Visit note: toy importer, autumn range

The customer supplies a supermarket chain that reopens every price each spring. They want a programmable humanoid toy robot for children from six: it talks, dances, strides, glides and spins, and replays moves keyed into the infrared remote they already buy. The remote is not ours to make.

**Volume and price:** 100,000 a year. The aim is €15 packed, ex works, with about 3% to come off each year.

**What it must do**
- Fit a carton of 450 x 250 x 160 mm inside, standing with legs together and arms hanging. Weigh no more than 1 kg.
- Travel at 0.1 m/s or more on smooth indoor floors and tables.
- Stand on a 10° slope at any point of its stride.
- Turn its head 45° to each side.
- Lift an arm from hanging to level within 1.5 s, with a 20 g prop in the hand. One hand grips props, the other ends in a lamp. A raised arm stays up when its motor is off.
- Play for one hour on a charge at 3.7 V, drawing 3 W on average in mixed play.
- Charge through a micro USB B socket, because the lead is already in their packaging.

**How it gets treated:** children will twist the arms and head by hand, running or not. Nothing may break or need resetting at the factory.

**Standards:** EN 71-1 and EN 62115. The cell may be reached only with a tool.

**Our side:** we are a plastic toy moulder with hand assembly. Moving side cores cost our toolroom weeks per tool, so each one needs a good reason. The benches have one screwdriver bit and one torque setting, and retraining for a second has gone wrong before.

The designer's answer:

## What the brief asks of each joint

I size at the 1 kg limit, so the floor carries 9.8 N.

- **Shoulder, arm level:** I take the arm as 65 g with its centre 65 mm out, an estimate. That is 0.065 × 9.81 × 0.065 = 0.041 N m. The prop, 128 mm out, adds 0.025. Total 0.067 N m.
- **Neck:** friction only. A 120 g head on a 12 mm radius at 0.3 friction needs 0.004 N m.
- **Feet:** rolling drag of a tenth of the weight, 1 N, plus whatever centres the legs.
- **Forced joints:** they must slip below the load that breaks a gear.

## Striding without walking

| Choice | Taken | Weighed against it | Why that loses |
|---|---|---|---|
| Legs | Driven wheels in the feet, passive linked legs | Powered walking legs | Standing on one foot with ankles 94 mm apart takes 9.8 × 0.047 = 0.46 N m sideways, six times what a shoulder drive gives |
| | | Rigid legs on wheels | Glides and spins, but cannot stride |
| Elbow and arm spread | Set by hand, held by friction | A motor at the elbow | 16.9 g at 46.5 mm adds 0.008 N m, and the shoulder then needs 0.075 of its 0.076 before any elbow gears |
| Arm and neck gears | Worm, then spur gears | Spur gears alone | 360:1 takes five wheel-and-pinion gears instead of two, and only the motor's own friction would hold a raised arm |

Five motors remain: two wheels, two shoulders, one neck. The price decides that all five are the same 130-size brushed toy motor, and that one compound gear serves nine places.

## Feet that drive the stride

The motor turns 607 rad/s at its rated 0.42 A: (3.7 − 0.42 × 5.4) / 0.00236. The train is 30/12 × 3 × 3 × 28/10 = 63:1 onto a 26 mm wheel, so speed is 607 / 63 × 0.013 = 0.125 m/s.

Wheel torque is (0.42 − 0.12) × 0.00236 × 63 × 0.68 = 0.030 N m, or 2.3 N at the floor. A 12 mm roller 79 mm ahead carries the toe. The wheel's centre lies 6.6 mm inside the gear plate. With 10 N on one wheel, and no help from the looser bearing at the axle's inner end, that bends the axle by 66 N mm. On its 2 mm ends that is 84 MPa. Rolling halves the load, but the notch at knurl and shoulder doubles the stress again, to about half of what C10C endures in reversed bending.

A skid under each heel, 0.5 mm off the floor, catches the robot before it tips back.

## Legs that follow

Each thigh hangs on a 14 mm journal of the pelvis. A link behind it keeps the shin nearly upright, and a second link in the shin keeps the sole level. A rocker in the pelvis makes the thighs swing oppositely. The pelvis's windows for its arms end the swing at about 12°.

The centring spring pushes with 8 N when the legs are together and 12 N at full stride. At full stride that costs about 0.5 N at each foot (12 × 12 / 54 × 16.5 / 84), so one wheel has 2.3 N for 1.5 N of work.

## Arms and head that can be forced

| Axis | Needs | Has |
|---|---|---|
| Shoulder | 0.067 N m | 0.076 rated, clutch slips at 0.09 |
| Neck | 0.004 N m | same drive |
| Wheel | 1.5 N | 2.3 N |
| Spread | 0.067 N m | about 0.15 friction, to be tested |
| Elbow | about 0.035 N m | about 0.15 friction, to be tested |

The worm's thread slopes at 1 in 10, so friction above about 0.1 holds a raised arm with the motor off. That also means a child's twist cannot turn the motor. A clutch of 45° ridges therefore sits after the gears, pressed by a spring with 11 N (5.9 mm at 1.8 N/mm). That gives 0.09 N m at a friction of 0.18 but 0.063 with none, under the arm's need, so the ridges must stay free of grease and the slip be measured. At slip the 20 mm clutch gear carries 0.09 / 0.010 = 9 N on its teeth, about 20 MPa at the root against acetal's 60.

A hollow-shaft potentiometer on the output side of the clutch still reads the true angle after a slip, so nothing needs resetting. Five degrees past each end of travel, a tooth on the shoulder cap or neck meets a rib of the torso and ends the turn, so that the leads aren't wound up.

Spread and elbow each squeeze an O-ring of 2.5 mm cord into 2 mm.

## Shells that open without side cores

Limbs, pelvis, torso and head are split into halves, each drawn straight off its parting plane. Bosses, bearings and ribs point along the pull or open to the seam. Only the worm and the output shaft need slides. The cost is separate left and right cavities for most shells.

All 68 screws are thread-forming 2.6 x 8, which suits the one bit and one setting.

| Pieces | Material | Process, and what it asks |
|---|---|---|
| Shells, gear cases, trim, wheel hubs | ABS | Moulded, mostly two-plate tools; 1.6 mm general wall, 1 to 2° on outer walls, 0.6° on ribs |
| Gears, rollers | Acetal | Three-plate tools with pin gates |
| Output shaft, rocker | Acetal | Two-plate tools; slides for the shaft's clip groove |
| Worm | PA6 | Tool split along the axis, bore pin on a slide |
| Leg links | PBT-GF30 | Moulded, drafted from the middle plane |
| Visor, ears, lamp dome, chest window | Smoked PC | Moulded |
| Tyres, dummy hose | TPE | Moulded |
| Drive rods | S235 | Sawn from bright square bar, zinc plated |
| Wheel axles | C10C | Cold formed from wire, knurled, nickel plated |
| Springs | Spring steel | Coiled, closed ends |
| Four circuit boards | FR4 | Assembled boards |

Bought parts are the motors, potentiometers, cell, speaker, lamp, infrared emitter with its sleeve, touch foil, cell tape, switches, pins, O-rings, washers, clips and screws.

## Power and wires

The cell is 3.7 V, 1 Ah. Each motor bridge limits at 0.5 A, so the worst supply current is 5 × 0.5 + 0.42 = 2.92 A. That is well inside the cell's 5 A, but 97% of the 3 A fuse, where 75% is usual. The controller must cap the sum, or fuse and plugs must grow.

All plugs from the torso reach the main board through one 38 x 9 mm slot in the torso's back. Two leads run down each leg with slack at the joints, and two run down the left arm to the lamp. Wires for the speaker and for the eye board, which also reads the touch foil, pass through the hollow neck.

## Building and opening it

1. Build the three worm drives and two wheel drives.
2. Close each leg round its links and leads. Close the pelvis round the rocker and hang the legs on it.
3. Build the arms into their shoulder caps, and the head round the neck post.
4. Lay drives, arms, head and legs into the rear torso shell and close the front.
5. Plug in the main board and cell, then fit the backpack.

Four backpack screws open the way to the cell, both rear boards and every main-board plug. A worn clutch means opening the torso.

## Check against the brief

| Target | Verdict |
|---|---|
| Carton 450 x 250 x 160 mm | Met: about 403 x 220 x 133 |
| 1 kg | Met: rated 814 g. A sample must be weighed |
| 0.1 m/s | Met: 0.125 at rated load |
| 10° slope | To be tested; estimated at 11°, a thin margin, which the 2° nod below may use up. Whether the drives hold 1.7 N against rolling away is open too |
| Head 45° each way | Met: 50° |
| Arm to level in 1.5 s with 20 g | 90° at 97°/s is 0.93 s. To be tested, as the torque margin is only 13% |
| Prop in one hand, lamp in the other | Lamp met; the fingers' grip on 20 g, held by a squeezed 1.5 mm ring, is to be tested |
| Arm stays up unpowered | To be tested with greased worms |
| One hour at 3.7 V and 3 W | 3.7 Wh / 3 W = 1.2 h; the mean draw is to be tested |
| Micro USB B | Met: 8 x 2.9 mm socket in an 8.6 x 4.05 mm opening |
| Talk, dance, stride, glide, spin; customer's remote, replayed moves | To be tested |
| Forced by hand | To be tested; clutches, friction joints and stops are there for it |
| EN 71-1, EN 62115 | To be tested |
| Cell behind a tool | Met: four screws |
| Few side cores | Met: two pieces need them |
| One bit, one setting | One screw size throughout; the setting is to be tried in every boss |
| €15 at 100,000 a year, then 3% less each year | Not costed; to be priced before release. Served by one motor type, the shared gear, passive legs and hand-set elbows |

Three weak spots remain. Play in the leg pivots lets the body nod by about 2°; the tipping angle must be reworked with it, and the rollers and skids moved out if it falls under 10°. The wheels have no position sensors, so straight running depends on timing and is checked on each robot; the buyer must say how far replayed moves may drift. The sole clears the floor by only 1.8 mm and the skid by 0.5 mm, which rules out carpet.

design.py (build123d, millimetres) builds the pieces and their assembly, and ends with product, the parts list, where each made piece names the folder of its shop programs. Its other words: bodies: what moves as one, the first standing still; joins: how the copies of a body hold; joints: a tree, each at 0 in the pose drawn; stops: copies that meet at the end of a range; loops: pins that close a linkage; couples: gears, screws, belts and cables; rolls: how it runs on the floor; springs: their two ends; cables: drawn only; order: each copy with the way it comes from, and how far; show: about six seconds of the product at work; along: threaded on before the wire is fixed; window: a spring in windows of both bodies; yearly: how many are made in a year; spec: the ratings, loads, sizes and flows of such a product; drives: what moves each axis; tools: tool points with their payload. Part 1 of 4:

FILE: design.py
"""Programmable humanoid toy robot: moulded ABS shells, five toy motors with moulded gears, four circuit boards.

The robot faces -x, and +y is its right. Each moulded half lies on its parting plane, z = 0, and is pulled along z.
"""
import math
from functools import cache

from build123d import *


WALL = 1.6
DRAFT, END_DRAFT, RIB_DRAFT, SHUT_OFF = 0.035, 0.035, 0.011, 0.055  # as slopes: 2 degrees on walls, 0.6 on ribs and pins, 3 on deep windows
SINK = 0.5  # a room reaches this far past its parting
PLAY, CLOSE_PLAY, RUN = 0.3, 0.15, 0.08  # on the diameter: of moulded pivots, of leg pivots and large journals, and of gear shafts
GROOVE = 0.5  # depth of styling grooves and dents
OUTER, INNER = 1, -1  # the halves of a left limb
REAR, FRONT = 1, -1  # the halves of head, torso, shoulder cap and hand
LEFT, RIGHT = -1, 1
CUT, KEEP = Mode.SUBTRACT, Mode.INTERSECT

# thread-forming screws 2.6 x 8 and their bosses
SCREW_D, SCREW_LONG, SCREW_HEAD, SCREW_HEAD_HIGH = 2.6, 8, 4.9, 2.16
PILOT, CLEAR, BOSS, TRIM_BOSS, WELL, WELL_BOSS = 2.1, 2.9, 5.4, 4.9, 5.3, 8.0
PILOT_DEEP, BOARD_PILOT, FLOOR, SPIGOT, TALL, RIB = 21, 7.4, 1.8, 1.2, 70, 1.1
PEG, PEG_ROOT, PEG_CORE, EYE = 4, 6.4, 1.9, 6.6  # pivots of the leg links
DOWEL, DOWEL_BOSS, DOWEL_IN = 2.2, 4.4, 2.4  # pins and sockets that keep the rims of two halves in line

# ---------------------------------------------------------------- sculpted bodies
# A moulded half is drawn from its parting plane (z = 0) as a cage of corner points whose edges are rounded off.
# The same cage, set in by the wall, gives the room inside.


def blends(lines, radii, closed):
    """The straights and corner rounds of a run of points, each as its poles (point, next point, share of the way)."""
    count = len(radii)
    cuts = []
    for i in range(count if closed else count - 1):
        j = (i + 1) % count
        long = max((line[j] - line[i]).length for line in lines)
        a, b = radii[i] / long, radii[j] / long
        cuts.append((a / (a + b), b / (a + b)) if a + b > 0.9 else (a, b))
    runs = []
    for i, (a, b) in enumerate(cuts):
        j = (i + 1) % count
        if a + b < 0.95:
            runs.append([(i, j, a), (i, j, 1 - b)])
        if b:
            runs.append([(i, j, 1 - b), (j, j, 0), (j, (j + 1) % count, cuts[j][0])])
    return runs


def mitre(normals, depth):
    """The shift that takes a corner point in by depth from each of its faces."""
    mean = sum(normals, Vector()).normalized()
    rows = [sum((n * tuple(n)[k] for n in normals), unit * 0.03) for k, unit in enumerate((Vector(1, 0, 0), Vector(0, 1, 0), Vector(0, 0, 1)))]
    want = tuple(sum(normals, mean * 0.03) * -depth)
    duals = [rows[(k + 1) % 3].cross(rows[(k + 2) % 3]) for k in range(3)]
    return sum((d * w for d, w in zip(duals, want)), Vector()) / rows[0].dot(duals[0])


def facing(points):
    """The normal of a flat polygon."""
    return sum((a.cross(b) for a, b in zip(points, points[1:] + points[:1])), Vector()).normalized()


def set_in(cage, depth, closed, sink):
    """The cage moved in by depth. Its flat ends stay flat, and its rim goes past the parting by sink."""
    count = len(cage[0])
    ends = {len(cage) - 1: facing(cage[-1])} | ({} if closed else {0: -facing(cage[0])})
    moved = []
    for k, line in enumerate(cage):
        moved.append([])
        for i, p in enumerate(line):
            across = [(line[(i + s) % count] - p) * s for s in (-1, 1) if closed or 0 <= i + s < count]
            along = [(cage[k + s][i] - p) * s for s in (-1, 1) if 0 <= k + s < len(cage)]
            shift = mitre([a.cross(b).normalized() for a in across for b in along] + ([ends[k]] * 2 if k in ends else []), depth)
            if (k == 0) if closed else (i in (0, count - 1)):
                shift = Vector(shift.X, shift.Y, -sink)
            if k in ends:
                level = ends[k] if closed or 0 < i < count - 1 else Vector(ends[k].X, ends[k].Y, 0)
                shift -= level * ((shift.dot(ends[k]) + depth) / level.dot(ends[k]))
            moved[-1].append(p + shift)
    return moved


def skinned(cage, across, along, closed, depth, proud, side, slant=0.0):
    """The solid of a cage: curved patches over its rounded edges, and flat faces on its ends and on the parting."""
    def lidded(lines):
        shrunk = lambda line, centre: [p + (centre - p) * 0.5 for p in line]
        middle = lambda line: sum(line, Vector()) / len(line) if closed else (line[0] + line[-1]) / 2
        first = [shrunk(lines[0], middle(lines[0]))] if along[0] else []
        return first + lines + ([shrunk(lines[-1], middle(lines[-1]))] if along[-1] else [])

    radii = [0] * bool(along[0]) + list(along) + [0] * bool(along[-1])
    rounds = blends(cage, across, closed)
    bands = blends(list(zip(*lidded(cage))), radii, False)
    bands = [b for b in bands if not (len(b) == 2 and (along[0] and b[0][0] == 0 or along[-1] and b[0][1] == len(radii) - 1))]
    if depth or proud:
        cage = set_in(cage, depth - proud, closed, SINK * (depth > 0))
    lines = [[Vector(p.X, p.Y, side * p.Z + slant * p.Y) for p in line] for line in lidded(cage)]
    mix = lambda points, run: [points[i] + (points[j] - points[i]) * f for i, j, f in run]
    grid = []
    for band in bands:
        rings = list(zip(*[mix(column, band) for column in zip(*lines)]))
        grid.append([[mix(ring, run) for ring in rings] for run in rounds])
    curve = lambda poles: Edge.make_bezier(*poles) if len(poles) > 2 else Edge.make_line(*poles)
    faces = [Face.make_bezier_surface(patch) for band in grid for patch in band]
    sills = []
    for band, k in ((grid[0], 0), (grid[-1], -1)):
        sills += [] if closed else [Edge.make_line(band[0][k][0], band[-1][k][-1])]
        faces.append(Face(Wire([curve(patch[k]) for patch in band] + sills[-1:])))
    if not closed:
        faces.append(Face(Wire([curve([ring[k] for ring in band[k]]) for band in grid for k in (0, -1)] + sills)))
    return Solid(Shell(faces))


def mound(rings, radii, depth=0.0, side=1, proud=0.0):
    """A body of outlines stacked on the parting. rings: (height, edge radius, outline), anticlockwise; a point may
    give its own height. radii: of the outlines' corners. depth: how far it is set in, proud: how far out; side: of the parting."""
    cage = [[Vector(*p) if len(p) > 2 else Vector(*p, z) for p in outline] for z, _, outline in rings]
    radii = radii if isinstance(radii, list) else [radii] * len(cage[0])
    return skinned(cage, radii, [r for _, r, _ in rings], True, depth, proud, side)


def hull(rows, radii, depth=0.0, side=1, proud=0.0, slant=0.0, lying=False, draft=DRAFT):
    """A body of sections along y (along x if lying). rows: (place, radius there, from, to, height, bevel at from,
    bevel at to). A bevel is (across, down); place and height may be pairs, for the two sides. radii: of a section's four corners."""
    pair = lambda v: v if isinstance(v, tuple) else (v, v)
    cage = []
    for k, (place, _, a, b, high, (in_a, down_a), (in_b, down_b)) in enumerate(rows):
        (at_a, at_b), (high_a, high_b) = pair(place), pair(high)
        lean = END_DRAFT * ((k == 0) - (k == len(rows) - 1))
        section = [(a, 0), (a + draft * (high_a - down_a), high_a - down_a), (a + in_a, high_a), (b - in_b, high_b), (b - draft * (high_b - down_b), high_b - down_b), (b, 0)]
        line = [(u, at_a + (at_b - at_a) * (u - a) / (b - a) + lean * z, z) for u, z in section]
        cage.append([Vector(t, u, z) for u, t, z in line[::-1]] if lying else [Vector(*p) for p in line])
    return skinned(cage, [0, *(radii[::-1] if lying else radii), 0], [row[1] for row in rows], False, depth, proud, side, slant)


def both(half):
    """A symmetric outline from its right half, listed upward."""
    return list(half) + [(-p[0], *p[1:]) for p in half[::-1] if p[0]]


def flipped(outline):
    return [(-p[0], *p[1:]) for p in outline[::-1]]


def inset(outline, depth):
    """The outline with each side moved in by depth."""
    points, moved = [Vector(p[0], p[1]) for p in outline], []
    for before, p, after in zip(points[-1:] + points, points, points[1:] + points[:1]):
        m, n = (Vector(-d.Y, d.X).normalized() for d in (p - before, after - p))
        moved.append(tuple(p + (m + n) * (depth / (1 + m.dot(n))))[:2])
    return moved


def oblong(x0, x1, y0, y1):
    return [(x0, y0), (x1, y0), (x1, y1), (x0, y1)]


def plateau(outline, z0, z1, radius=0.0, slope=DRAFT, edge=0.0):
    """A drafted pad on an outline, from z0 to z1; it narrows toward z1 by slope."""
    side, top = math.copysign(1, z1 - z0), inset(outline, slope * abs(z1 - z0))
    if radius or edge:
        return mound([(side * z0, 0, outline), (side * z1, edge, top)], radius, side=side)
    low, high = ([(x, y, z) for x, y in ring] for ring, z in ((outline, z0), (top, z1)))
    flanks = [[low[i - 1], low[i], high[i], high[i - 1]] for i in range(len(low))]
    return Solid(Shell([Face(Wire.make_polygon(corners)) for corners in (low, high, *flanks)]))


def post(at, d, z0, z1, slope=RIB_DRAFT):
    """A round post or core pin of diameter d at z0, which narrows toward z1."""
    base, tip = Plane((*at, z0), x_dir=(0.6, 0.8, 0), z_dir=(0, 0, z1 - z0)), d / 2 - slope * abs(z1 - z0)
    return Solid.make_cone(d / 2, tip, abs(z1 - z0), base) if slope else Solid.make_cylinder(d / 2, abs(z1 - z0), base)


def rod(start, end, d):
    way = Vector(end) - Vector(start)
    return Solid.make_cylinder(d / 2, way.length, Plane(start, z_dir=way))


def turned(profile, at=(0, 0), side=1):
    """A body of revolution about z from (radius, height) points."""
    face = Face(Wire.make_polygon([(0.6 * r, 0.8 * r, side * z) for r, z in profile]))
    return Solid.revolve(face, 360, Axis.Z).moved(Location((*at, 0)))


def lathed(profile, axis, side=1):
    """A body of revolution that lies in the parting, along x or y."""
    return turned(profile).rotate(Axis.Z, 90 - 90 * side).rotate(*((Axis.Y, 90) if axis == "x" else (Axis.X, -90)))


def stadium(a, b, wide):
    """The corners of a slot from a to b; rounded by half its width, they give its round ends."""
    a, b = Vector(*a), Vector(*b)
    along = (b - a).normalized() * wide / 2
    across = Vector(-along.Y, along.X)
    return [tuple(p)[:2] for p in (a - along - across, b + along - across, b + along + across, a - along + across)]


def ribbon(path, wide):
    """The outline of a strip that follows a path."""
    points, left, right = [Vector(*p) for p in path], [], []
    for k, p in enumerate(points):
        m, n = (Vector(-d.Y, d.X).normalized() for d in (points[max(k, 1)] - points[max(k, 1) - 1], points[min(k + 1, len(points) - 1)] - points[min(k + 1, len(points) - 1) - 1]))
        out = (m + n) * (wide / 2 / (1 + m.dot(n)))
        left.insert(0, tuple(p + out)[:2])
        right.append(tuple(p - out)[:2])
    return right + left


def shifted(point, by):
    return point[0] + by[0], point[1] + by[1]


def swung(point, angle):
    """A point of the plane, turned about the origin."""
    return tuple(Vector(*point).rotate(Axis.Z, angle))[:2]


# ---------------------------------------------------------------- moulded features


def beyond(side, level=0.0, slant=0.0):
    """All that lies on the other side of a half's parting."""
    plane = Plane((0, 0, side * level), x_dir=(1, 0, 0), z_dir=(0, side * slant, -side))
    return Solid.make_box(1000, 1000, 150, Plane(plane.from_local_coords((-500, -500, 0)), x_dir=plane.x_dir, z_dir=plane.z_dir))


def rooted(room, side, features, slant=0.0):
    """Bosses and ribs, ended in the middle of the wall: room is the body set in by half a wall."""
    outside = beyond(-side, -0.2, slant).cut(room)
    return list(features[0].fuse(*features[1:]).cut(outside).solids()) if features else []


def column(at, d, tip, side):
    """A post that hangs from the wall and is d thick at its tip."""
    return post(at, d + 2 * RIB_DRAFT * TALL, tip + side * TALL, tip)


def bosses(places, side, heads):
    """Screw bosses of one half. places: (x, y, level at which the halves' bosses meet); heads: the half that the screws go in from."""
    return [column((x, y), WELL_BOSS, z - side * SPIGOT, side) if side == heads else column((x, y), BOSS, z, side) for x, y, z in places]


def well(place, side):
    """The well of a screw's head, its hole, and the socket that centres the boss of the other half."""
    seat = BOSS / 2 + 0.12
    profile = [(0, -SPIGOT - 0.05), (seat + 0.35, -SPIGOT - 0.05), (seat, -SPIGOT + 0.3), (seat, 0), (CLEAR / 2, 0), (CLEAR / 2, FLOOR), (WELL / 2, FLOOR)]
    return turned(profile + [(WELL / 2 + RIB_DRAFT * TALL, FLOOR + TALL), (0, FLOOR + TALL)], place[:2], side).moved(Location((0, 0, place[2])))


def pilot(place, side, deep, d=PILOT, slope=0.0095):
    """A cored hole with a lead-in."""
    profile = [(0, -0.05), (d / 2 + 0.35, -0.05), (d / 2, 0.3), (d / 2 - slope * deep, deep), (0, deep)]
    return turned(profile, place[:2], side).moved(Location((0, 0, place[2])))


def roof(body, at, side):
    """The height of a body over a point."""
    return max(side * p.Z for p, _ in body.find_intersection_points(Axis((at[0], at[1], 0), (0, 0, 1))))


def pilots(room, places, side, d=PILOT):
    """Pilot holes, cored down to the wall."""
    return [pilot(p, side, min(roof(room, p, side) - side * p[2] - 0.4, PILOT_DEEP), d) for p in places]


def screw_holes(room, places, side, heads):
    return [well(p, side) for p in places] if side == heads else pilots(room, places, side)


def bore(at, d, z0=-60, z1=60):
    return post(at, d, z0, z1, 0)


def peg(at, shoulder, tip, side, root=PEG_ROOT):
    """A pivot with a shoulder and a chamfered end."""
    long = side * (shoulder - tip)
    profile = [(0, -long), (PEG / 2 - 0.35, -long), (PEG / 2 - 0.05, 0.3 - long), (PEG / 2, 0), (root / 2, 0), (root / 2 + 0.0095 * TALL, TALL), (0, TALL)]
    return turned(profile, at, side).moved(Location((0, 0, shoulder)))


def rib(a, b, edge, side, thick=RIB, tall=TALL):
    """A rib from a to b that hangs from the wall down to its free edge."""
    return plateau(inset(stadium(a, b, thick), -0.0095 * tall), edge + side * tall, edge, slope=0.0095)


def dowels(places, side, pins, slant=0.0):
    """The pins or the sockets of one half, each tied to the wall. places: (x, y, the way to the wall); pins: the half that has the pins."""
    solids, r = [], DOWEL / 2
    for x, y, toward in places:
        level, start = slant * y, r - 0.3 if side == pins else DOWEL_BOSS / 2 - 0.3
        pin = [(0, -DOWEL_IN), (r - 0.4, -DOWEL_IN), (r, 0.5 - DOWEL_IN), (r + RIB_DRAFT * TALL, TALL), (0, TALL)]
        solids.append(turned(pin, (x, y), side).moved(Location((0, 0, level))) if side == pins else column((x, y), DOWEL_BOSS, level + side * 0.3, side))
        solids += [] if toward is None else [rib(*(shifted((x, y), swung((u, 0), toward)) for u in (start, 12)), level + side * 0.6, side, tall=36)]
    return solids


def dowel_holes(room, places, side, pins, slant=0.0):
    return [pilot((x, y, z := slant * y + side * 0.3), side, min(roof(room, (x, y), side) - side * z - 0.5, 25), DOWEL + 0.16) for x, y, _ in places if side != pins]


def notch(outline, high, side, radius=0.0, slope=DRAFT):
    """A window that is open to the parting."""
    return plateau(inset(outline, -slope * 12), -12 * side, high * side, radius, slope)


def dent(outline, floor, side, radius=0.0, slope=0.05, tall=30):
    """A recess from outside, with that outline on its floor."""
    return plateau(inset(outline, -slope * tall), side * (floor + tall), side * floor, radius, slope)


def sunk(under, tools):
    """Dents that follow the skin: under is the body set in by their depth."""
    return [solid for tool in tools for solid in tool.cut(under).solids()]


def raised(over, tools):
    """Plates that follow the skin: over is the body set out by their height."""
    return [solid for tool in tools for solid in (tool & over).solids()]


def other_hand(part):
    with BuildPart() as twin:
        add(part.mirror(Plane.XY), clean=False)
    return twin.part


# ---------------------------------------------------------------- gears and gearboxes

MODULE, PRESSURE_ANGLE, BACKLASH, PROFILE_SHIFT = 0.5, 20, 0.1, 0.3
MOTOR_TEETH, WHEEL_TEETH, PINION_TEETH, AXLE_TEETH, CLUTCH_TEETH = 12, 30, 10, 28, 40
WHEEL_FACE, GEAR_LONG, GEAR_STEP = 3, 7.4, 3.7
PIN_D, PIN_LONG, PIN_GRIP = 2, 18, 4
GEAR_BORE = PIN_D + RUN
TIP_ROOM = 0.3  # between a wheel's teeth and the next gear's post
CASE_WALL, CASE_DRAFT = 1.5, 0.018
MOTOR_D, MOTOR_FLATS, MOTOR_LONG, MOTOR_CAP, MOTOR_BOSS, MOTOR_BOSS_HIGH = 20.1, 15.1, 25, 5, 6.1, 1.6  # size 130
MOTOR_SHAFT, MOTOR_SHAFT_LONG, MOTOR_TAB, MOTOR_TAB_AT = 2, 9, 3, 6.6
VOLTS, MOTOR_OHMS, BRIDGE_OHMS, MOTOR_CONSTANT = 3.7, 4.1, 1.3, 0.00236  # the bridge with its sense resistor; N m per A
IDLE_AMPS, RATED_AMPS, LIMIT_AMPS = 0.12, 0.42, 0.5  # each bridge chops its motor's current at the limit
SUPPLY_AMPS = 5 * LIMIT_AMPS + 0.42  # the most: all motors held, with eyes, logic and sound
WORM_EFFICIENCY, FOOT_EFFICIENCY = 0.3, 0.68
PRESS = 0.03


def pin_seat(at, mouth, floor):
    """The hole that a gear pin is pressed into, down to its floor. Above the grip it has draft, and guides the pin."""
    r, grip = (PIN_D - PRESS) / 2, min(floor + PIN_GRIP, mouth - 0.5)
    wide = r + RIB_DRAFT * (mouth - grip)
    return turned([(0, floor), (r, floor), (r, grip), (wide, mouth - 0.3), (wide + 0.35, mouth + 0.05), (0, mouth + 0.05)], at)


def tip_relief(at, seat):
    """The room round a wheel that rests on seat, which is taken out of the next gear's post."""
    tips = MODULE * (WHEEL_TEETH + 2 * (1 - PROFILE_SHIFT))
    return post(at, tips + 2 * TIP_ROOM, seat - TIP_ROOM, seat + GEAR_LONG, -RIB_DRAFT)


def centres(teeth_a, teeth_b):
    return MODULE * (teeth_a + teeth_b) / 2


@cache
def teeth(count, shift, fuller=(0, 0)):
    """An involute gear's outline, with a tooth on +x. fuller: degrees added to the two flanks of each tooth."""
    alpha, pitch = math.radians(PRESSURE_ANGLE), MODULE * count / 2
    base, tip, root = pitch * math.cos(alpha), pitch + MODULE * (1 + shift), pitch - MODULE * (1.25 - shift)
    involute = lambda r: math.tan(a := math.acos(min(base / r, 1))) - a
    thick = MODULE * (math.pi / 2 + 2 * shift * math.tan(alpha)) - BACKLASH * (0.3 if shift > 0 else 0.7)  # most of it comes off the wheels
    half = lambda r: math.degrees(thick / 2 / pitch + involute(pitch) - involute(r))
    foot = max(base, root)
    spot = lambda r, way, k=0: swung((r, 0), 360 * k / count + way * (half(r) + fuller[way > 0]))
    with BuildLine() as tooth:
        for way in (-1, 1):
            ThreePointArc(*(spot(r, way) for r in (foot, (foot + tip) / 2, tip)))
            if foot > root:
                Line(spot(root, way), spot(foot, way))
        Line(spot(tip, -1), spot(tip, 1))
        Line(spot(root, 1), spot(root, -1, 1))
    return Face(Wire([edge.rotate(Axis.Z, 360 * k / count) for k in range(count) for edge in tooth.edges()]))


def compound_gear(lean=0.0):
    """A wheel and its pinion. lean: the slope of the wheel's teeth, right-handed."""
    twist = math.degrees(lean * WHEEL_FACE / 4 / centres(WHEEL_TEETH, 0))
    with BuildPart() as gear:
        if lean:  # each flank leans over half of the face and is straight over the rest, so that it leaves a plain mould
            sections = [teeth(WHEEL_TEETH, -PROFILE_SHIFT, fuller) for fuller in ((twist, -twist), (twist, twist), (-twist, twist))]
            loft([section.moved(Location((0, 0, k * WHEEL_FACE / 2))) for k, section in enumerate(sections)], ruled=True)
        else:
            extrude(teeth(WHEEL_TEETH, -PROFILE_SHIFT), WHEEL_FACE, dir=(0, 0, 1))
        extrude(teeth(PINION_TEETH, PROFILE_SHIFT), GEAR_LONG, dir=(0, 0, 1))
        web = turned([(3.7, WHEEL_FACE + 0.1), (3.9, WHEEL_FACE - 1.2), (5.4, WHEEL_FACE - 1.2), (5.6, WHEEL_FACE + 0.1)])
        add([web, pilot((0, 0, 0), 1, GEAR_LONG + 1, GEAR_BORE, 0)], mode=CUT)
    return gear.part


def make_compound_gear():
    return compound_gear()


def make_worm_wheel():
    """Its teeth lean at the worm's lead angle."""
    return compound_gear(WORM_SLOPE)


PINION_LONG, PINION_START, AXLE_GEAR_FACE = 5, 2.3, 3.4


def shaft_seat(start):
    """The bore of a gear that begins so far from the motor's face: it is pressed on until the shaft's end meets the step."""
    return [pilot((0, 0, 0), 1, MOTOR_SHAFT_LONG - start, MOTOR_SHAFT - PRESS, 0), bore((0, 0), 1.2)]


def make_motor_pinion():
    with BuildPart() as gear:
        extrude(teeth(MOTOR_TEETH, PROFILE_SHIFT), PINION_LONG, dir=(0, 0, 1))
        add(post((0, 0), 4.4, PINION_LONG, MOTOR_SHAFT_LONG - PINION_START + 1))
        add(shaft_seat(PINION_START), mode=CUT)
    return gear.part


def axle_seat(deep):
    """The bore of a gear or hub that is pressed up to a shoulder of the axle."""
    return [bore((0, 0), AXLE_TIP - PRESS, 0, deep), post((0, 0), AXLE_TIP + 0.16, 0, 0.3, 1 / 3)]


def make_axle_gear():
    with BuildPart() as gear:
        extrude(teeth(AXLE_TEETH, -PROFILE_SHIFT), AXLE_GEAR_FACE, dir=(0, 0, 1))
        add(turned([(2.4, AXLE_GEAR_FACE + 0.1), (2.6, AXLE_GEAR_FACE - 1.6), (4.8, AXLE_GEAR_FACE - 1.6), (5, AXLE_GEAR_FACE + 0.1)]), mode=CUT)
        add(axle_seat(AXLE_GEAR_FACE + 1), mode=CUT)
    return gear.part


# The worm drive of each shoulder and of the neck. Its z is the output's axis, and the worm lies in z = 0.
WORM_PITCH_R, WORM_LONG, WORM_HUB, WORM_START = 2.5, 11, 3.5, 2.5
WORM_SLOPE = MODULE / 2 / WORM_PITCH_R  # of its thread
LAY = (-centres(CLUTCH_TEETH, PINION_TEETH), 0)
WORM_WHEEL = shifted(LAY, swung((centres(WHEEL_TEETH, PINION_TEETH), 0), 104))
WORM_Y = WORM_WHEEL[1] + MODULE * (WHEEL_TEETH / 2 - PROFILE_SHIFT) + WORM_PITCH_R + 0.05
MOTOR_X = WORM_WHEEL[0] + 9.5  # the motor's face
WORM_RATIO = WHEEL_TEETH * WHEEL_TEETH / PINION_TEETH * CLUTCH_TEETH / PINION_TEETH
CLUTCH_AT, CLUTCH_FACE, FLANGE_TOP, FLANGE_D, DETENTS = 6.1, 3.2, 11, 15, 6
STEM_D, STEM_END, JOURNAL_D, STUB_D, STUB_END = 6, -5.3, 9, 3, -10.4
SPRING_SEAT, SEAT_WASHER, CLIP = -2.4, (9, 5.3, 1), (9, 4, 0.7)  # washer ISO 7092 and E-clip DIN 6799: outside, inside, thickness
POT, POT_ROTOR, POT_BORE, POT_FLAT, POT_TAGS, POT_TAG_END = (-5.5, 5.5, -6.5, 5.5, 2.1), 6, 4, 1.5, (-2.5, 0, 2.5), -9  # 11 x 12 hollow-shaft potentiometer for a 4 mm D shaft
ROD_SIDE, ROD_FIT, ROD_SEAT = 4, 3.94, 10.2  # the square rod is tight in both its sockets
CASE = [(-22.5, -9), (-11, -12.9), (13, -12.9), (21.4, -3), (21.4, 31.7), (-18.5, 33.1), (-25.2, 19), (-25.2, 3)]
CASE_TOP, CASE_BOTTOM, COLLAR, COLLAR_HIGH = 12.8, MOTOR_FLATS / 2 + 0.1 + CASE_WALL, 14, 2.6
CASE_SCREWS = [(-13.5, 27, 0), (14.4, 2.5, 0)]
PIN_END = CASE_TOP - 0.2
POT_FLOOR = CASE_WALL - CASE_BOTTOM
SPRING_D, SPRING_WIRE, SPRING_COILS, SPRING_FREE = 8.4, 0.8, 5, 14.4
CLUTCH_SLIP = 0.09  # N m: 11 N on ridges of 45 degrees
SPRING_FITTED = CLUTCH_AT - SPRING_SEAT
CLIP_AT = SPRING_SEAT - SEAT_WASHER[2] - CLIP[2]


def make_worm():
    lead, tip, root = math.pi * MODULE, WORM_PITCH_R + MODULE, WORM_PITCH_R - 1.2 * MODULE
    half = lambda r: (lead - BACKLASH + WORM_SLOPE * WHEEL_FACE) / 4 + (r - WORM_PITCH_R) * math.tan(math.radians(PRESSURE_ANGLE))  # of the groove
    with BuildPart() as turn:
        with BuildSketch(Plane.XZ):
            Polygon((root, -half(root)), (tip + 0.05, -half(tip + 0.05)), (tip + 0.05, half(tip + 0.05)), (root, half(root)), align=None)
        sweep(path=Edge.make_helix(lead, lead, WORM_PITCH_R), is_frenet=True)
    with BuildPart() as worm:
        add(turned([(0, 0), (root + 0.3, 0), (root + 0.3, WORM_HUB - 0.8), (tip, WORM_HUB), (tip, WORM_LONG), (0, WORM_LONG)]))
        for k in range(1, 8):
            add(turn.part.moved(Location((0, 0, k * lead))), mode=CUT)
        add(shaft_seat(WORM_START), mode=CUT)
    return worm.part


def detents(level, high):
    """The clutch's radial ridges, pointing down."""
    ridge = plateau(oblong(4.2, 7.2, -high - 0.35, high + 0.35), level + 0.1, level - high, slope=1)
    return [ridge.rotate(Axis.Z, 360 * k / DETENTS) for k in range(DETENTS)]


def make_clutch_gear():
    with BuildPart() as gear:
        extrude(teeth(CLUTCH_TEETH, -PROFILE_SHIFT), CLUTCH_FACE, dir=(0, 0, 1))
        add(detents(CLUTCH_FACE, 0.8), mode=CUT)
        add(pilot((0, 0, CLUTCH_FACE), -1, CLUTCH_FACE + 1, STEM_D + RUN, 0), mode=CUT)
    return gear.part


def diamond(side):
    return [swung((side / math.sqrt(2), 0), 90 * k) for k in range(4)]


def rod_socket(deep):
    """The socket of a square drive rod with its lead-in, from its mouth along z."""
    return plateau(diamond(ROD_FIT), -1, deep, slope=0).fuse(plateau(diamond(ROD_FIT + 1.6), -0.4, 0.6, slope=1))


def pot_flat(play=0.0):
    return plateau(oblong(-3, 3, -3, -POT_FLAT - play), STUB_END - 1, STEM_END, slope=0)


def make_output_shaft():
    """Carries the clutch, takes the square drive rod, and turns the potentiometer by its D-shaped end."""
    under, top, stem, pot, stub = CLUTCH_AT + CLUTCH_FACE, CASE_TOP + COLLAR_HIGH, STEM_D / 2, POT_BORE / 2 - 0.02, STUB_D / 2
    lower = [(0, STUB_END), (stub - 0.32, STUB_END), (stub - 0.02, STUB_END + 0.3), (stub - 0.01, POT_FLOOR + 0.15), (pot - 0.3, POT_FLOOR + 0.15), (pot, POT_FLOOR + 0.45), (pot, STEM_END)]
    neck, clip = SEAT_WASHER[1] / 2 - 0.06, CLIP_AT + CLIP[2] + 0.1
    groove = [(neck - 0.3, STEM_END), (neck, STEM_END + 0.3), (neck, CLIP_AT), (CLIP[1] / 2, CLIP_AT), (CLIP[1] / 2, clip), (neck, clip), (neck + 0.02, SPRING_SEAT + 1)]
    upper = [(stem - 0.1, SPRING_SEAT + 1.5), (stem, under), (FLANGE_D / 2, under), (FLANGE_D / 2 - 0.05, FLANGE_TOP), (JOURNAL_D / 2, FLANGE_TOP), (JOURNAL_D / 2 - 0.04, top - 0.3), (JOURNAL_D / 2 - 0.34, top), (0, top)]
    with BuildPart() as shaft:
        add(turned(lower + groove + upper))
        add(detents(under, 0.8))
        add(pot_flat(), mode=CUT)
        add(Plane.XY.offset(top).reverse() * rod_socket(top - ROD_SEAT), mode=CUT)
        add(post((0, 0), 2.6, ROD_SEAT + 0.1, SPRING_SEAT + 1), mode=CUT)
    return shaft.part


@cache
def case_body(side, depth=0.0):
    high = CASE_TOP if side > 0 else CASE_BOTTOM
    body = mound([(0, 0, CASE), (high, 1, inset(CASE, CASE_DRAFT * high))], 2, depth, side)
    if side > 0:
        body = body.cut(dent(inset(oblong(-3, 30, 14, 40), -depth), CASE_BOTTOM - depth, side))  # steps down onto the motor
    return body


def case_windows(side):
    end = MOTOR_X + MOTOR_LONG
    tabs = [notch(oblong(end - 1, end + 4, WORM_Y + y - 1.2, WORM_Y + y + 1.2), 1.6, side) for y in (-MOTOR_TAB_AT, MOTOR_TAB_AT)]
    tabs += [notch(oblong(-3.6, 3.6, -14, -10.5), -POT_FLOOR - 0.4, side)] if side < 0 else []  # the potentiometer's leads are laid in here
    return tabs + [rod((MOTOR_X - 3, WORM_Y, 0), (end + 4, WORM_Y, 0), MOTOR_BOSS + 0.1)]


def gear_case_half(side):
    high, room = (CASE_TOP if side > 0 else CASE_BOTTOM), case_body(side, CASE_WALL)
    gears = [(WORM_WHEEL, -WHEEL_FACE / 2), (LAY, GEAR_STEP - WHEEL_FACE / 2)]
    faces = [(at, low + GEAR_LONG + 0.25 if side > 0 else low - 0.25) for at, low in gears]
    ribs = [rib((MOTOR_X - 0.8, 13.6), (MOTOR_X - 0.8, 31), 0, side, 1.2, 16)]  # the motor's face
    stems = [column(at, 4.2, z, side) for at, z in faces]
    if side < 0:
        stems[1] = stems[1].cut(tip_relief(*faces[0]))
        ribs.append(rib(shifted(CASE_SCREWS[0], (0, 2)), shifted(CASE_SCREWS[0], (0, 4)), -0.25, side, 4.6, 10))  # ties the boss to the wall
    collar, bay, rim = oblong(-COLLAR / 2, COLLAR / 2, -COLLAR / 2, COLLAR / 2), inset(oblong(*POT[:4]), PRESS / 2), POT_FLOOR + POT[4]
    with BuildPart() as half:
        add(case_body(side))
        add(plateau(collar, side * (high - 0.5), side * (high + COLLAR_HIGH), slope=RIB_DRAFT))  # seats in the torso
        add(room, mode=CUT)
        add(rooted(case_body(side, CASE_WALL / 2), side, bosses(CASE_SCREWS, side, -1) + ribs + stems))
        add([*screw_holes(room, CASE_SCREWS, side, -1), *case_windows(side)], mode=CUT)
        if side > 0:
            add([post(at, 4.6, high - 0.5, high + 0.9, 0.3) for at, _ in faces])
            add([pilot((*at, z), side, PIN_END + 0.1 - z, PIN_D + RUN, 0) for at, z in faces], mode=CUT)
            add(pilot((0, 0, high - CASE_WALL), side, 6, JOURNAL_D + CLOSE_PLAY - 0.02, 0), mode=CUT)
        else:
            add(plateau(inset(bay, -1.15), POT_FLOOR - 0.5, rim))  # the potentiometer is pressed into this frame
            add([plateau(bay, POT_FLOOR, rim + 1, slope=0), plateau(inset(bay, -0.4), rim + 0.1, rim - 0.4, slope=1), plateau(oblong(-3.6, 3.6, -9, -6), POT_FLOOR, rim + 1, slope=0)], mode=CUT)
            add(dent(inset(collar, 1.5), high, side, tall=4).cut(post((0, 0), STUB_D + 2.8, 1 - high, -high - 5)), mode=CUT)
            add([pin_seat(at, z, PIN_END - PIN_LONG) for at, z in faces], mode=CUT)
            add(pilot((0, 0, POT_FLOOR), side, POT_FLOOR - STUB_END + 0.1, STUB_D + RUN - 0.02, 0), mode=CUT)
    return half.part


def make_gear_case_top():
    return gear_case_half(1)


def make_gear_case_bottom():
    return gear_case_half(-1)


SHOULDER_ROD, NECK_ROD = 12, 66


def drive_rod(long):
    with BuildPart() as bar:
        with BuildSketch():
            RectangleRounded(ROD_SIDE, ROD_SIDE, 0.3)
        extrude(amount=long)
    return bar.part


def make_shoulder_rod():
    return drive_rod(SHOULDER_ROD)


def make_neck_rod():
    return drive_rod(NECK_ROD)


# The wheel drive of the left foot, in the foot's coordinates: x back, y up from the ankle, z outward.
ANKLE_HIGH, TYRE_D, TYRE_WIDE, HUB_D = 47, 26, 10, 20
AXLE, AXLE_D, AXLE_TIP, AXLE_LONG, AXLE_END = (27, TYRE_D / 2 - ANKLE_HIGH), 2.5, 2, 38, 23.4
THIRD = shifted(AXLE, swung((centres(AXLE_TEETH, PINION_TEETH), 0), 160))
SECOND = shifted(THIRD, swung((centres(WHEEL_TEETH, PINION_TEETH), 0), 190))
FIRST = shifted(SECOND, swung((centres(WHEEL_TEETH, PINION_TEETH), 0), 165))
FOOT_MOTOR = shifted(FIRST, (-centres(WHEEL_TEETH, MOTOR_TEETH), 0))
FOOT_RATIO = WHEEL_TEETH / MOTOR_TEETH * (WHEEL_TEETH / PINION_TEETH) ** 2 * AXLE_TEETH / PINION_TEETH
PLATE_AT, PLATE_THICK, COVER_TOP, CUP_DEEP = 4, 2, 24.2, 7
PLATE_TOP = PLATE_AT + PLATE_THICK
FOOT_GEARS = [(at, PLATE_TOP + 0.8 + k * GEAR_STEP) for k, at in enumerate((FIRST, SECOND, THIRD))]
AXLE_GEAR_AT = FOOT_GEARS[2][1] + GEAR_LONG - AXLE_GEAR_FACE
COVER = [(-28, -33), (-18, -42.6), (22, -43.2), (32, -43.2), (36.8, -38), (36.8, -29), (24, -20.4), (14, -15.4), (4, -15.4), (-2, -19.4), (-20, -19.4), (-28, -26)]
COVER_SCREWS = [(9, -19.4, PLATE_TOP), (-24.6, -29.5, PLATE_TOP)]
PLATE_EARS = [(30, -12.5), (-34, -35)]
WHEEL_TOP = PLATE_AT - 0.4
FOOT_PINS = [(FIRST, 1), (SECOND, PLATE_AT + 1), (THIRD, PLATE_AT + 1)]  # each is pressed into the plate down to this level
ROLLER, ROLLER_D, ROLLER_WIDE = (-52, 6 - ANKLE_HIGH), 12, 11


def motor_outline(play):
    """The can's section with its flats toward x, as corners to be rounded."""
    a, b = MOTOR_FLATS / 2 + play, MOTOR_D / 2 + play
    return [shifted(FOOT_MOTOR, p) for p in both([(0.37 * b, -b), (a, -0.67 * b), (a, 0.67 * b), (0.37 * b, b)])]


@cache
def cover_body(depth=0.0):
    body = mound([(PLATE_TOP, 0, COVER), (COVER_TOP, 1, inset(COVER, CASE_DRAFT * (COVER_TOP - PLATE_TOP)))], 2.5, depth)
    return body.cut(post((0, 0), 41.6 + 2 * depth, 30, 22.2 - depth, DRAFT))  # under the ankle cap


@cache
def make_left_gear_cover():
    room = cover_body(CASE_WALL - 0.2)
    faces = [(at, low + GEAR_LONG + 0.25) for at, low in FOOT_GEARS]
    stems = [column(at, 4.2, z, 1) for at, z in faces] + [column(AXLE, 6, faces[2][1], 1)]
    with BuildPart() as cover:
        add(cover_body())
        add(room, mode=CUT)
        add([solid for stem in stems + bosses(COVER_SCREWS, 1, -1) for solid in (stem & cover_body(0.6)).solids()])
        add(pilots(room, COVER_SCREWS, 1), mode=CUT)
        add([pilot((*at, z), 1, low + PIN_LONG + 0.2 - z, PIN_D + RUN, 0) for (at, z), (_, low) in zip(faces, FOOT_PINS)], mode=CUT)
        add(pilot((*AXLE, faces[2][1]), 1, 5, AXLE_TIP + RUN, 0), mode=CUT)
    return cover.part


@cache
def make_left_gear_plate():
    outline, faces = inset(COVER, -0.1), [(at, low - 0.25) for at, low in FOOT_GEARS]
    stems = [post(at, 4.2, PLATE_TOP - 0.5, z) for at, z in faces]
    stems[1:] = [stem.cut(tip_relief(*before)) for stem, before in zip(stems[1:], faces)]
    with BuildPart() as plate:
        add(plateau(outline, PLATE_TOP, PLATE_AT, 2.5))
        for ear, root in zip(PLATE_EARS, ((24, -23), (-24, -32))):
            add(plateau(stadium(ear, root, 9), PLATE_TOP, PLATE_AT, 4.5))
        add(plateau(motor_outline(1.48), PLATE_TOP, PLATE_AT - CUP_DEEP, slope=RIB_DRAFT))  # the motor's cup
        add(dent(motor_outline(0.08), -PLATE_AT, -1, slope=RIB_DRAFT), mode=CUT)
        add(stems + [post(FIRST, 4.4, PLATE_AT + 0.5, FOOT_PINS[0][1] - 1)])
        add([plateau(inset(oblong(x, x + 5, y, y + 1.1), 0), PLATE_TOP - 0.5, PLATE_TOP + 1.5) for x, y in ((-14, -22.1), (-14, -41.1))])  # locate the cover
        add([pin_seat(at, z - 0.25, low) for (at, z), (_, low) in zip(FOOT_GEARS, FOOT_PINS)], mode=CUT)
        add([bore(FOOT_MOTOR, MOTOR_BOSS + 0.1), pilot((*AXLE, PLATE_TOP), -1, 3, AXLE_D + RUN, 0), *(bore(p[:2], CLEAR) for p in COVER_SCREWS), *(bore(p, BOSS + 0.4) for p in PLATE_EARS)], mode=CUT)
    return plate.part


def make_right_gear_cover():
    return other_hand(make_left_gear_cover())


def make_right_gear_plate():
    return other_hand(make_left_gear_plate())


def make_wheel_hub():
    rim, wide = HUB_D / 2, TYRE_WIDE + 1.2
    with BuildPart() as hub:
        add(turned([(0, 0), (rim + 1.2, 0), (rim + 1.15, 1.2), (rim + 0.35, 1.2), (rim + 0.25, wide - 0.6), (rim - 0.2, wide), (rim - 1.3, wide), (rim - 1.5, 1.6), (2.7, 1.6), (2.5, wide), (0, wide)]))
        add([rib((2, 0), (rim - 1, 0), wide - 2, -1, 1, wide - 3).rotate(Axis.Z, 90 * k) for k in range(4)])
        add(axle_seat(wide + 1), mode=CUT)
    return hub.part


def make_tyre():
    with BuildPart() as tyre:
        with BuildSketch():
            Circle(TYRE_D / 2)
            Circle(HUB_D / 2, mode=CUT)
        extrude(amount=TYRE_WIDE)
        fillet([e for e in tyre.edges().filter_by(GeomType.CIRCLE) if e.radius > HUB_D / 2 + 1], 1)
    return tyre.part


def make_wheel_axle():
    """Wheel and gear are pressed on its thinner ends, up to the shoulders."""
    start = AXLE_END - AXLE_LONG
    with BuildPart() as axle:  # knurled under the gear and the wheel; drawn plain
        Cylinder(AXLE_TIP / 2, AXLE_LONG, align=STANDING)
        chamfer(axle.edges().filter_by(GeomType.CIRCLE), 0.3)
        with Locations((0, 0, WHEEL_TOP - start)):
            Cylinder(AXLE_D / 2, AXLE_GEAR_AT - WHEEL_TOP, align=STANDING)
    return axle.part


def make_roller():
    rim = ROLLER_D / 2
    with BuildPart() as roller:
        add(turned([(0, 0), (rim, 0), (rim - 0.11, ROLLER_WIDE), (rim - 1.5, ROLLER_WIDE), (rim - 1.7, 1.6), (2.6, 1.6), (2.4, ROLLER_WIDE), (0, ROLLER_WIDE)]))
        add(pilot((0, 0, ROLLER_WIDE), -1, ROLLER_WIDE + 0.1, PIN_D + 0.42), mode=CUT)
    return roller.part


# ---------------------------------------------------------------- legs: x back, y up, z outward on the left leg

HIP_X, HIP_Y, HIP_Z = -0.5, 39, 190
KNEE, ANKLE, FOOT_OUT = (-3, -67), (14.5, -76), 8  # each from the joint above
SPLAY = FOOT_OUT / ANKLE[1]  # the shin's seam leans outward
STRIDE, HIP_SWING = 11.5, 12
HIP_PIN, SHIN_PIN = (22, -1.5), (30.5, -42)  # the thigh link's eyes, on pelvis and shin
THIGH_PIN, FOOT_PIN = (5.5, 17), (-16, -13)  # the shin link's eyes, from knee and ankle
LINK_WIDE, LINK_THICK, SHIN_LINK_AT, SHIN_LINK_THICK = 5.6, 7, 4.3, 3
JOURNAL, JOURNAL_END, HIP_POST, HIP_POST_END = 14, 5.7, 6, 7.9  # the journal runs through the thigh; the post on its end only spaces the washer
HIP_BEARINGS = {INNER: (-10.5, 14.05), OUTER: (2, 13.7)}  # level of each mouth, and the journal's size for it
LEG_LEADS = (0, -9)  # x and z where the motor's leads leave the top of the thigh, under the belt
PELVIS_HALF, ROCKER_Y, ROCKER_ARM, BALL = 24.5, -16.5, 27, 6
PELVIS_ROOM = 27.7  # the thigh is hollowed round the pelvis
KNEE_D, KNEE_FORK = 25, 15

B2, B3, B4, B5, B6 = ((b, b) for b in (2, 3, 4, 5, 6))
PAD_SEAT, PAD_SLOPE = 13.2, -0.14  # the thigh's flat outer face
THIGH_ROWS = [((-63, -60.5), 1.2, -36, 5, B5, B3), (-50, 8, -37, 8, B5, B3), (-31, 14, -33.5, 14.5, (4, 5), B4), (-10, 8, -23, 25, (4, 5), B4), ((8, 5), 6, -12.5, 26, B3, B4), ((14.6, 11.3), 2, -4, 18, B2, B2)]
THIGH_INNER = [19, 21, 21, 19, 13.4, 11.5]
THIGH_SCREWS = [(-26, -47, 0), (-11, -9, 0)]
KNEE_RELIEF = (1.7, -58.5)  # blunts the inside corner where the knee's drum meets the wall
PAD_SCREW = (-12, -36, 11.5)  # from inside the thigh
PAD = [(-23, -50), (-8, -53), (1.5, -45), (17, -3), (15, 6), (0, 10.5), (-10, 4), (-28.5, -34)]
PAD_HIGH, PAD_NOTCH = 4, [(5.8, -29.6), (8.4, -33), (15.2, -14), (11, -15.4)]
PAD_SLOTS = [((-15, -40), (-2, -33)), ((-15, -35), (-1, -27.5)), ((-12, -29), (-1, -23))]

@cache
def thigh_body(side, depth=0.0):
    seat = lambda y: tuple(PAD_SEAT + PAD_SLOPE * v for v in y) if isinstance(y, tuple) else PAD_SEAT + PAD_SLOPE * y
    rows = [(y, r, a, b, seat(y) if side == OUTER else high, fore, aft) for (y, r, a, b, fore, aft), high in zip(THIGH_ROWS, THIGH_INNER)]
    drum = post(KNEE, 23 - 2 * depth, -side * SINK * (depth > 0), side * (KNEE_FORK + 1), DRAFT)
    body = hull(rows, [1.5] * 4, depth, side).fuse(drum)
    body = body.cut(post(KNEE, KNEE_D + 3.2 + 2 * depth, side * 30, side * (KNEE_FORK - 0.4 - depth), DRAFT))
    if side == INNER:
        return body.cut(post((0, 0), 2 * (PELVIS_ROOM + 0.6 + depth), -30, PELVIS_HALF - HIP_Y + 0.4 + depth, DRAFT))
    return body.cut(post((0, 0), 10.4 + 2 * depth, 20, HIP_POST_END - 0.3 - depth, DRAFT))  # for the hip screw's washer


def thigh_windows(side):
    return [notch(oblong(14.5, 32, -11.4, 9), 4.6 if side == OUTER else 24, side), notch(oblong(-2, 18, -64, -43), 4.4, side),
            notch(oblong(-17, 11, -82, -58.6), 8 if side == OUTER else 6, side), *[notch(oblong(LEG_LEADS[0] - 1.6, LEG_LEADS[0] + 1.6, 10.5, 17), 1.4 - LEG_LEADS[1], side)] * (side == INNER)]


@cache
def thigh_half(side):
    room, slot = thigh_body(side, WALL), oblong(-BALL / 2 - 0.15, BALL / 2 + 0.15, ROCKER_Y - BALL / 2 - 0.9, ROCKER_Y + BALL / 2 + 0.6)
    mouth, journal = HIP_BEARINGS[side]
    if side == OUTER:
        pin = (*shifted(KNEE, THIGH_PIN), LINK_THICK / 2 + 0.4)
        inside = [peg(pin[:2], SHIN_LINK_AT + SHIN_LINK_THICK + 0.2, pin[2], side), *bosses([PAD_SCREW], side, side)]
        inside.append(rib(shifted(pin, (3, -0.6)), shifted(pin, (5, -1)), SHIN_LINK_AT + SHIN_LINK_THICK + 0.5, side, 3, 14))  # ties the peg to the wall
        holes = [well(PAD_SCREW, side), bore((0, 0), HIP_POST + 0.5), bore(KNEE[:2], BOSS + 0.32 + CLOSE_PLAY, 0), *pilots(room, [pin], side, PEG_CORE)]
    else:
        inside = [plateau(inset(slot, -WALL), -20, -10, slope=RIB_DRAFT)]
        holes = [bore(KNEE, WELL_BOSS + 0.35 + CLOSE_PLAY), plateau(slot, -9, -16, slope=RIB_DRAFT)]
    inside.append(column((0, 0), journal + 3, mouth, side))
    holes.append(pilot((0, 0, mouth), side, 6 if side == INNER else JOURNAL_END + 0.3 - mouth, journal + CLOSE_PLAY))
    with BuildPart() as half:
        add(thigh_body(side))
        add(room, mode=CUT)
        add(rooted(thigh_body(side, WALL / 2), side, bosses(THIGH_SCREWS, side, INNER) + inside))
        add(screw_holes(room, THIGH_SCREWS, side, INNER) + holes + [post(KNEE_RELIEF, 3.6, 0, side * 12.9), *thigh_windows(side)], mode=CUT)
    return half.part


@cache
def pad_body(depth=0.0):
    rings = [(0, 0, PAD), (PAD_HIGH - 1.6, 0.6, inset(PAD, 0.5)), (PAD_HIGH, 0.6, inset(PAD, 3.2))]
    body = plateau(inset(PAD, 3.2 * depth / WALL), -SINK, PAD_HIGH - depth, 4, 0.3) if depth else mound(rings, 5)
    return body.transform_geometry(Matrix([[1, 0, 0, 0], [0, 1, 0, 0], [0, PAD_SLOPE, 1, PAD_SEAT], [0, 0, 0, 1]]))


@cache
def make_left_thigh_pad():
    (x, y, end), face = PAD_SCREW, lambda y: PAD_SEAT + PAD_SLOPE * y + PAD_HIGH
    with BuildPart() as pad:
        add(pad_body())
        add(sunk(pad_body(GROOVE), [dent(stadium(a, b, 1.8), 15, 1, 0.9, 0.02) for a, b in PAD_SLOTS]), mode=CUT)
        add([pad_body(WALL), dent(PAD_NOTCH, PAD_SEAT, 1)], mode=CUT)
        add(post((x, y), TRIM_BOSS + 0.15, face(y) - 1, end + FLOOR))
        add(post((0, 0), 9.8, face(0) - 0.9, PAD_SEAT - 1.6))  # clocks it in the hip's well
        add([pilot((x, y, end + FLOOR), 1, 7), bore((0, 0), WELL), post((0, 0), 7.2, 10, face(0) - 2)], mode=CUT)
    return pad.part


def eye(at, d, hole, half):
    return turned([(hole / 2, -half), (d / 2 - DRAFT * half, -half), (d / 2, 0), (d / 2 - DRAFT * half, half), (hole / 2, half)], at)


def beam(path, wide, half, strip=ribbon):
    """A bent bar, drafted from its middle plane."""
    outline, ends = strip(path, wide), [0, *[9] * (len(path) - 2), 0]
    return mound([(-half, 0, inset(outline, DRAFT * half)), (0, 0, outline), (half, 0, inset(outline, DRAFT * half))], ends * 2)


THIGH_LINK = [HIP_PIN, (13, -13), (1.5, -32), (0.5, -47), (12.5, -60), (11.6, -82), shifted(KNEE, SHIN_PIN)]
SHIN_LINK = [THIGH_PIN, (-8.2, 10.5), (-8.2, -6), (0, -30), shifted(ANKLE, FOOT_PIN)]
HIP_PIN_D = 5
LINK_BELLY = (-4, -50)  # the thigh link's front edge bends here, so that its side keeps the shin link on its peg in the whole stride


def bellied(path, wide):
    """The outline of a strip along the thigh link, widened forward at its middle bend."""
    front = [LINK_BELLY if p == THIGH_LINK[3] else p for p in path]
    return ribbon(front, wide)[:len(path)] + ribbon(path, wide)[len(path):]


def make_thigh_link():
    """Keeps the shin nearly upright as the thigh swings."""
    half, web = LINK_THICK / 2, [(18, -6.6), *THIGH_LINK[1:-1], (25, -104.3)]
    with BuildPart() as link:
        add(beam(THIGH_LINK, LINK_WIDE, half, bellied))
        for side in (1, -1):
            add(mound([(half + 0.2, 0, bellied(web, LINK_WIDE - 2.4)), (0.9, 0, bellied(web, LINK_WIDE - 2.7))][::-1], [0, *[9] * (len(web) - 2), 0] * 2, side=side), mode=CUT)
        add([eye(HIP_PIN, 9.6, 1, half + 0.4), eye(THIGH_LINK[-1], EYE + 0.4, 1, half + 0.1)])
        for at, d, lead in ((HIP_PIN, HIP_PIN_D - 0.05, 1.2), (THIGH_LINK[-1], PEG - 0.05, 0.3)):  # the wide mouth finds the pelvis's pin
            r = (d + CLOSE_PLAY) / 2
            upper = [(r + 0.04, half + 0.3 - lead), (r + 0.24 + lead, half + 0.5), (0, half + 0.5)]
            add(turned([(u, -z) for u, z in upper[::-1]] + [(r, 0)] + upper, at), mode=CUT)
    return link.part


def make_shin_link():
    """Keeps the sole level as the knee bends."""
    with BuildPart() as link:
        add(beam(SHIN_LINK, LINK_WIDE, SHIN_LINK_THICK / 2 - 0.1))
        for at in (SHIN_LINK[0], SHIN_LINK[-1]):
            add(eye(at, EYE, 1, SHIN_LINK_THICK / 2))
            add(bore(at, PEG - 0.02 + CLOSE_PLAY), mode=CUT)
    return link.part


SHIN_ROWS = [(-72.5, 1, -19.5, 40, (10, 10), B6), (-60, 8, -21.5, 40, (9, 9), B6), (-42, 10, -19.5, 37, (7, 8), B6), (-22, 8, -23.5, 28.5, (7, 7), B6), (-9, 2, -26.5, 20, B6, B5), (-4, 1, -23.5, 17, B4, B4)]
SHIN_HIGH = {OUTER: [27, 27.5, 25.5, 25, 22, 20], INNER: [29, 28, 24.5, 23, 21.5, 19.5]}
HUMP_ROWS = [(-19, 1, 6, 22, 13, B3, B2), (-10, 7, 6, 28, 15, B3, B3), (7, 0.6, 6, 26, 15, B3, B3)]
BRIDGE_ROWS = [(-9, 1, 3, 17, 17, B2, B3), (-2, 5, 3, 23, 21.5, B2, (9, 6)), (5.5, 1, 3, 21, 18.5, B2, (6, 4))]
TONGUE_ROWS = [(-80, 1, -15, 37, 19, B3, B3), (-68, 0, -15, 37, 19, B3, B3)]
KNEE_OUT = {OUTER: 26, INNER: 23.5}
ANKLE_D, ANKLE_FORK = 36, 20.5
SHIN_SCREWS = [(0, 0, 0), (-12.4, -46, 5), (21, -49, 5)]
SHIN_DOWELS = [(-19, -18, 180), (34.3, -63, 0)]
SHIN_SLOTS = [((0, -37), (9, -28.5)), ((-1.5, -44), (12, -31.5)), ((0, -52), (15, -38.5))]


def shin_skin(side, depth=0.0):
    return hull([(y, r, a, b, high, fore, aft) for (y, r, a, b, fore, aft), high in zip(SHIN_ROWS, SHIN_HIGH[side])], [1.6] * 4, depth, side, slant=SPLAY)


@cache
def shin_body(side, depth=0.0):
    top, r, trim = KNEE_OUT[side] - depth, KNEE_D / 2 - depth, beyond(side, -SINK * (depth > 0), SPLAY)
    knee = turned([(0, -4), (r + 0.5, -4), (r - 0.2, top - 3), (r - 1.2, top - 1), (r - 3.4, top), (0, top)], side=side)
    ankle = post(ANKLE, 19 - 2 * depth, FOOT_OUT - side * 3, FOOT_OUT + side * (ANKLE_FORK + 2), DRAFT)
    lobes = [hull(rows, [1.5] * 4, depth, side, slant=SPLAY) for rows in (HUMP_ROWS, BRIDGE_ROWS, TONGUE_ROWS)]
    body = shin_skin(side, depth).fuse(*lobes, knee.cut(trim), ankle.cut(trim))
    return body.cut(post(ANKLE, ANKLE_D + 2 + 2 * depth, FOOT_OUT + side * 36, FOOT_OUT + side * (ANKLE_FORK - depth), DRAFT))


def shin_windows(side):
    knee = [(-13.8, -7), (-7, -13.8), (7, -13.8), (13.8, -7), (13.8, 20), (-13.8, 20)]
    return [notch(knee, KNEE_FORK, side), notch(oblong(10, 24, -3, 12), 4.6, side), notch(oblong(-10, 4, -83, -77), 9.5 if side == OUTER else 0, side)]


@cache
def shin_half(side):
    room, top, half = shin_body(side, WALL), KNEE_OUT[side], LINK_THICK / 2 + 0.3
    inside = [peg(SHIN_PIN, half, -half - 2.5, side) if side == OUTER else column(SHIN_PIN, PEG_ROOT, -half, side)]
    inside.append(rib(shifted(SHIN_PIN, (4.7, 1.3)), shifted(SHIN_PIN, (7, 2)), side * 5.2, side, 4.4, 22))  # ties the pivot to the wall
    dimple = [(0, top + 1), (0, top - 0.05), (2.5, top - 0.2), (4.6, top - GROOVE), (5.6, top - GROOVE), (6.4, top + 0.1), (6.4, top + 1)]
    if side == OUTER:
        slots = sunk(shin_skin(side, GROOVE), [dent(stadium(a, b, 2.4), 22, side, 1.2, 0.02) for a, b in SHIN_SLOTS])
        pivots = [bore(ANKLE, BOSS + 0.18 + CLOSE_PLAY), *pilots(room, [(*SHIN_PIN, -half - 2.5)], side, PEG_CORE)]
    else:
        slots, pivots = [], [bore(ANKLE, WELL_BOSS + 0.65 + CLOSE_PLAY), *pilots(room, [(*SHIN_PIN, -half)], side, PEG + 0.2)]
    with BuildPart() as shell:
        add(shin_body(side))
        add(room, mode=CUT)
        add(rooted(shin_body(side, WALL / 2), side, bosses(SHIN_SCREWS, side, INNER) + dowels(SHIN_DOWELS, side, INNER, SPLAY) + inside, SPLAY))
        add(screw_holes(room, SHIN_SCREWS, side, INNER) + dowel_holes(room, SHIN_DOWELS, side, INNER, SPLAY) + pivots + [turned(dimple, side=side)], mode=CUT)
        add([w.cut(*bosses(SHIN_SCREWS[:1], side, INNER)) for w in shin_windows(side)] + slots, mode=CUT)
    return shell.part


SOLE = 1.8 - ANKLE_HIGH
FOOT_ROWS = [(-77, 2, -31, 8, (5, 3)), (-72, 8, -17, (20, 16), (8, 6)), (-59, 12, -8, (27, 22), (9, 7)), (-40, 12, -1.5, (28.5, 25), (7, 5)), (-10, 10, -2, (29, 26.5), (3, 3)),
             (31, 5, -2, (29, 26.5), (3, 3)), (40.5, 3, -2, (26.5, 24), (3, 3)), (46, 3, -13, (17, 16), (3, 3))]
INSTEP_ROWS = [(-53, 0.6, -12, -5, 12, B2, B2), (-46, 5, -12, 2, 13.5, B2, B2), (-39.5, 0.6, -12, 4.5, 13.5, B2, B2)]
SKID = oblong(39, 44.5, 0.5 - ANKLE_HIGH, SOLE + 0.8)  # under the heel, just clear of the floor: it keeps the robot from tipping back
FOOT_BANDS = [(0.6, [(52, -11), (35, -11.5), (27, -18), (20, -19), (14, -25), (-41, -26.5), (-46, -20), (-85, -19)]), (1.2, [(52, -26), (42, -26), (35, -35), (-30, -36.5), (-40, -33.5), (-54, -29), (-85, -29)])]
FOOT_BADGE = [(-2, -30.5), (2, -32), (14, -32), (14, -28), (-2, -28)]
FOOT_SCREWS = [(*p, PLATE_AT - SPIGOT - 0.1) for p in PLATE_EARS] + [(-62, -28, 0)]
ANKLE_SCREW = (0, 0, 8)
FOOT_DOWELS = [(-71.2, -38.5, 180), (-37, -7.4, 90), (40.3, -21, 0)]
CAP_SEAT, CAP_HIGH, CAP_KEY, INNER_DISC = 24, 9.5, (6.5, 0), 35


def foot_skin(side, depth=0.0, proud=0.0):
    return hull([(x, r, SOLE, top, high, B2, bevel) for x, r, top, high, bevel in FOOT_ROWS], [1.2, 1.2, 3, 3], depth, side, proud, lying=True, draft=0.018)


@cache
def foot_body(side, depth=0.0):
    r, low, top = ANKLE_D / 2 - depth, -SINK * (depth > 0), INNER_DISC - depth
    disc = [(r + 0.6, low), (r - 0.3, top - 6), (r - 3.5, top - 0.5), (r - 5, top), (10.5 + depth / 2, top), (9 + depth / 2, top - 2), (0, top - 2)] if side == INNER else [(r - 1.6, low), (r - 2.2, 28), (0, 28)]
    body = foot_skin(side, depth).fuse(turned([(0, low), *disc], side=side), hull(INSTEP_ROWS, [1] * 4, depth, side, lying=True))
    return body.cut(post((0, 0), ANKLE_D + 1.4 + 2 * depth, 36, CAP_SEAT - depth, DRAFT)) if side == OUTER else body


def foot_windows(side):
    (x, _), (u, _), r = AXLE, ROLLER, TYRE_D / 2 - 3
    return [notch(oblong(-32, 25, -9, 24), ANKLE_FORK + 0.6, side), notch(oblong(x - r, x + r, SOLE - 2, SOLE + 2.6), WHEEL_TOP + 0.5 if side == OUTER else 8.6, side),
            notch(oblong(u - 6.6, u + 6.6, SOLE - 2, SOLE + 2.6), ROLLER_WIDE / 2 + 0.3, side)]
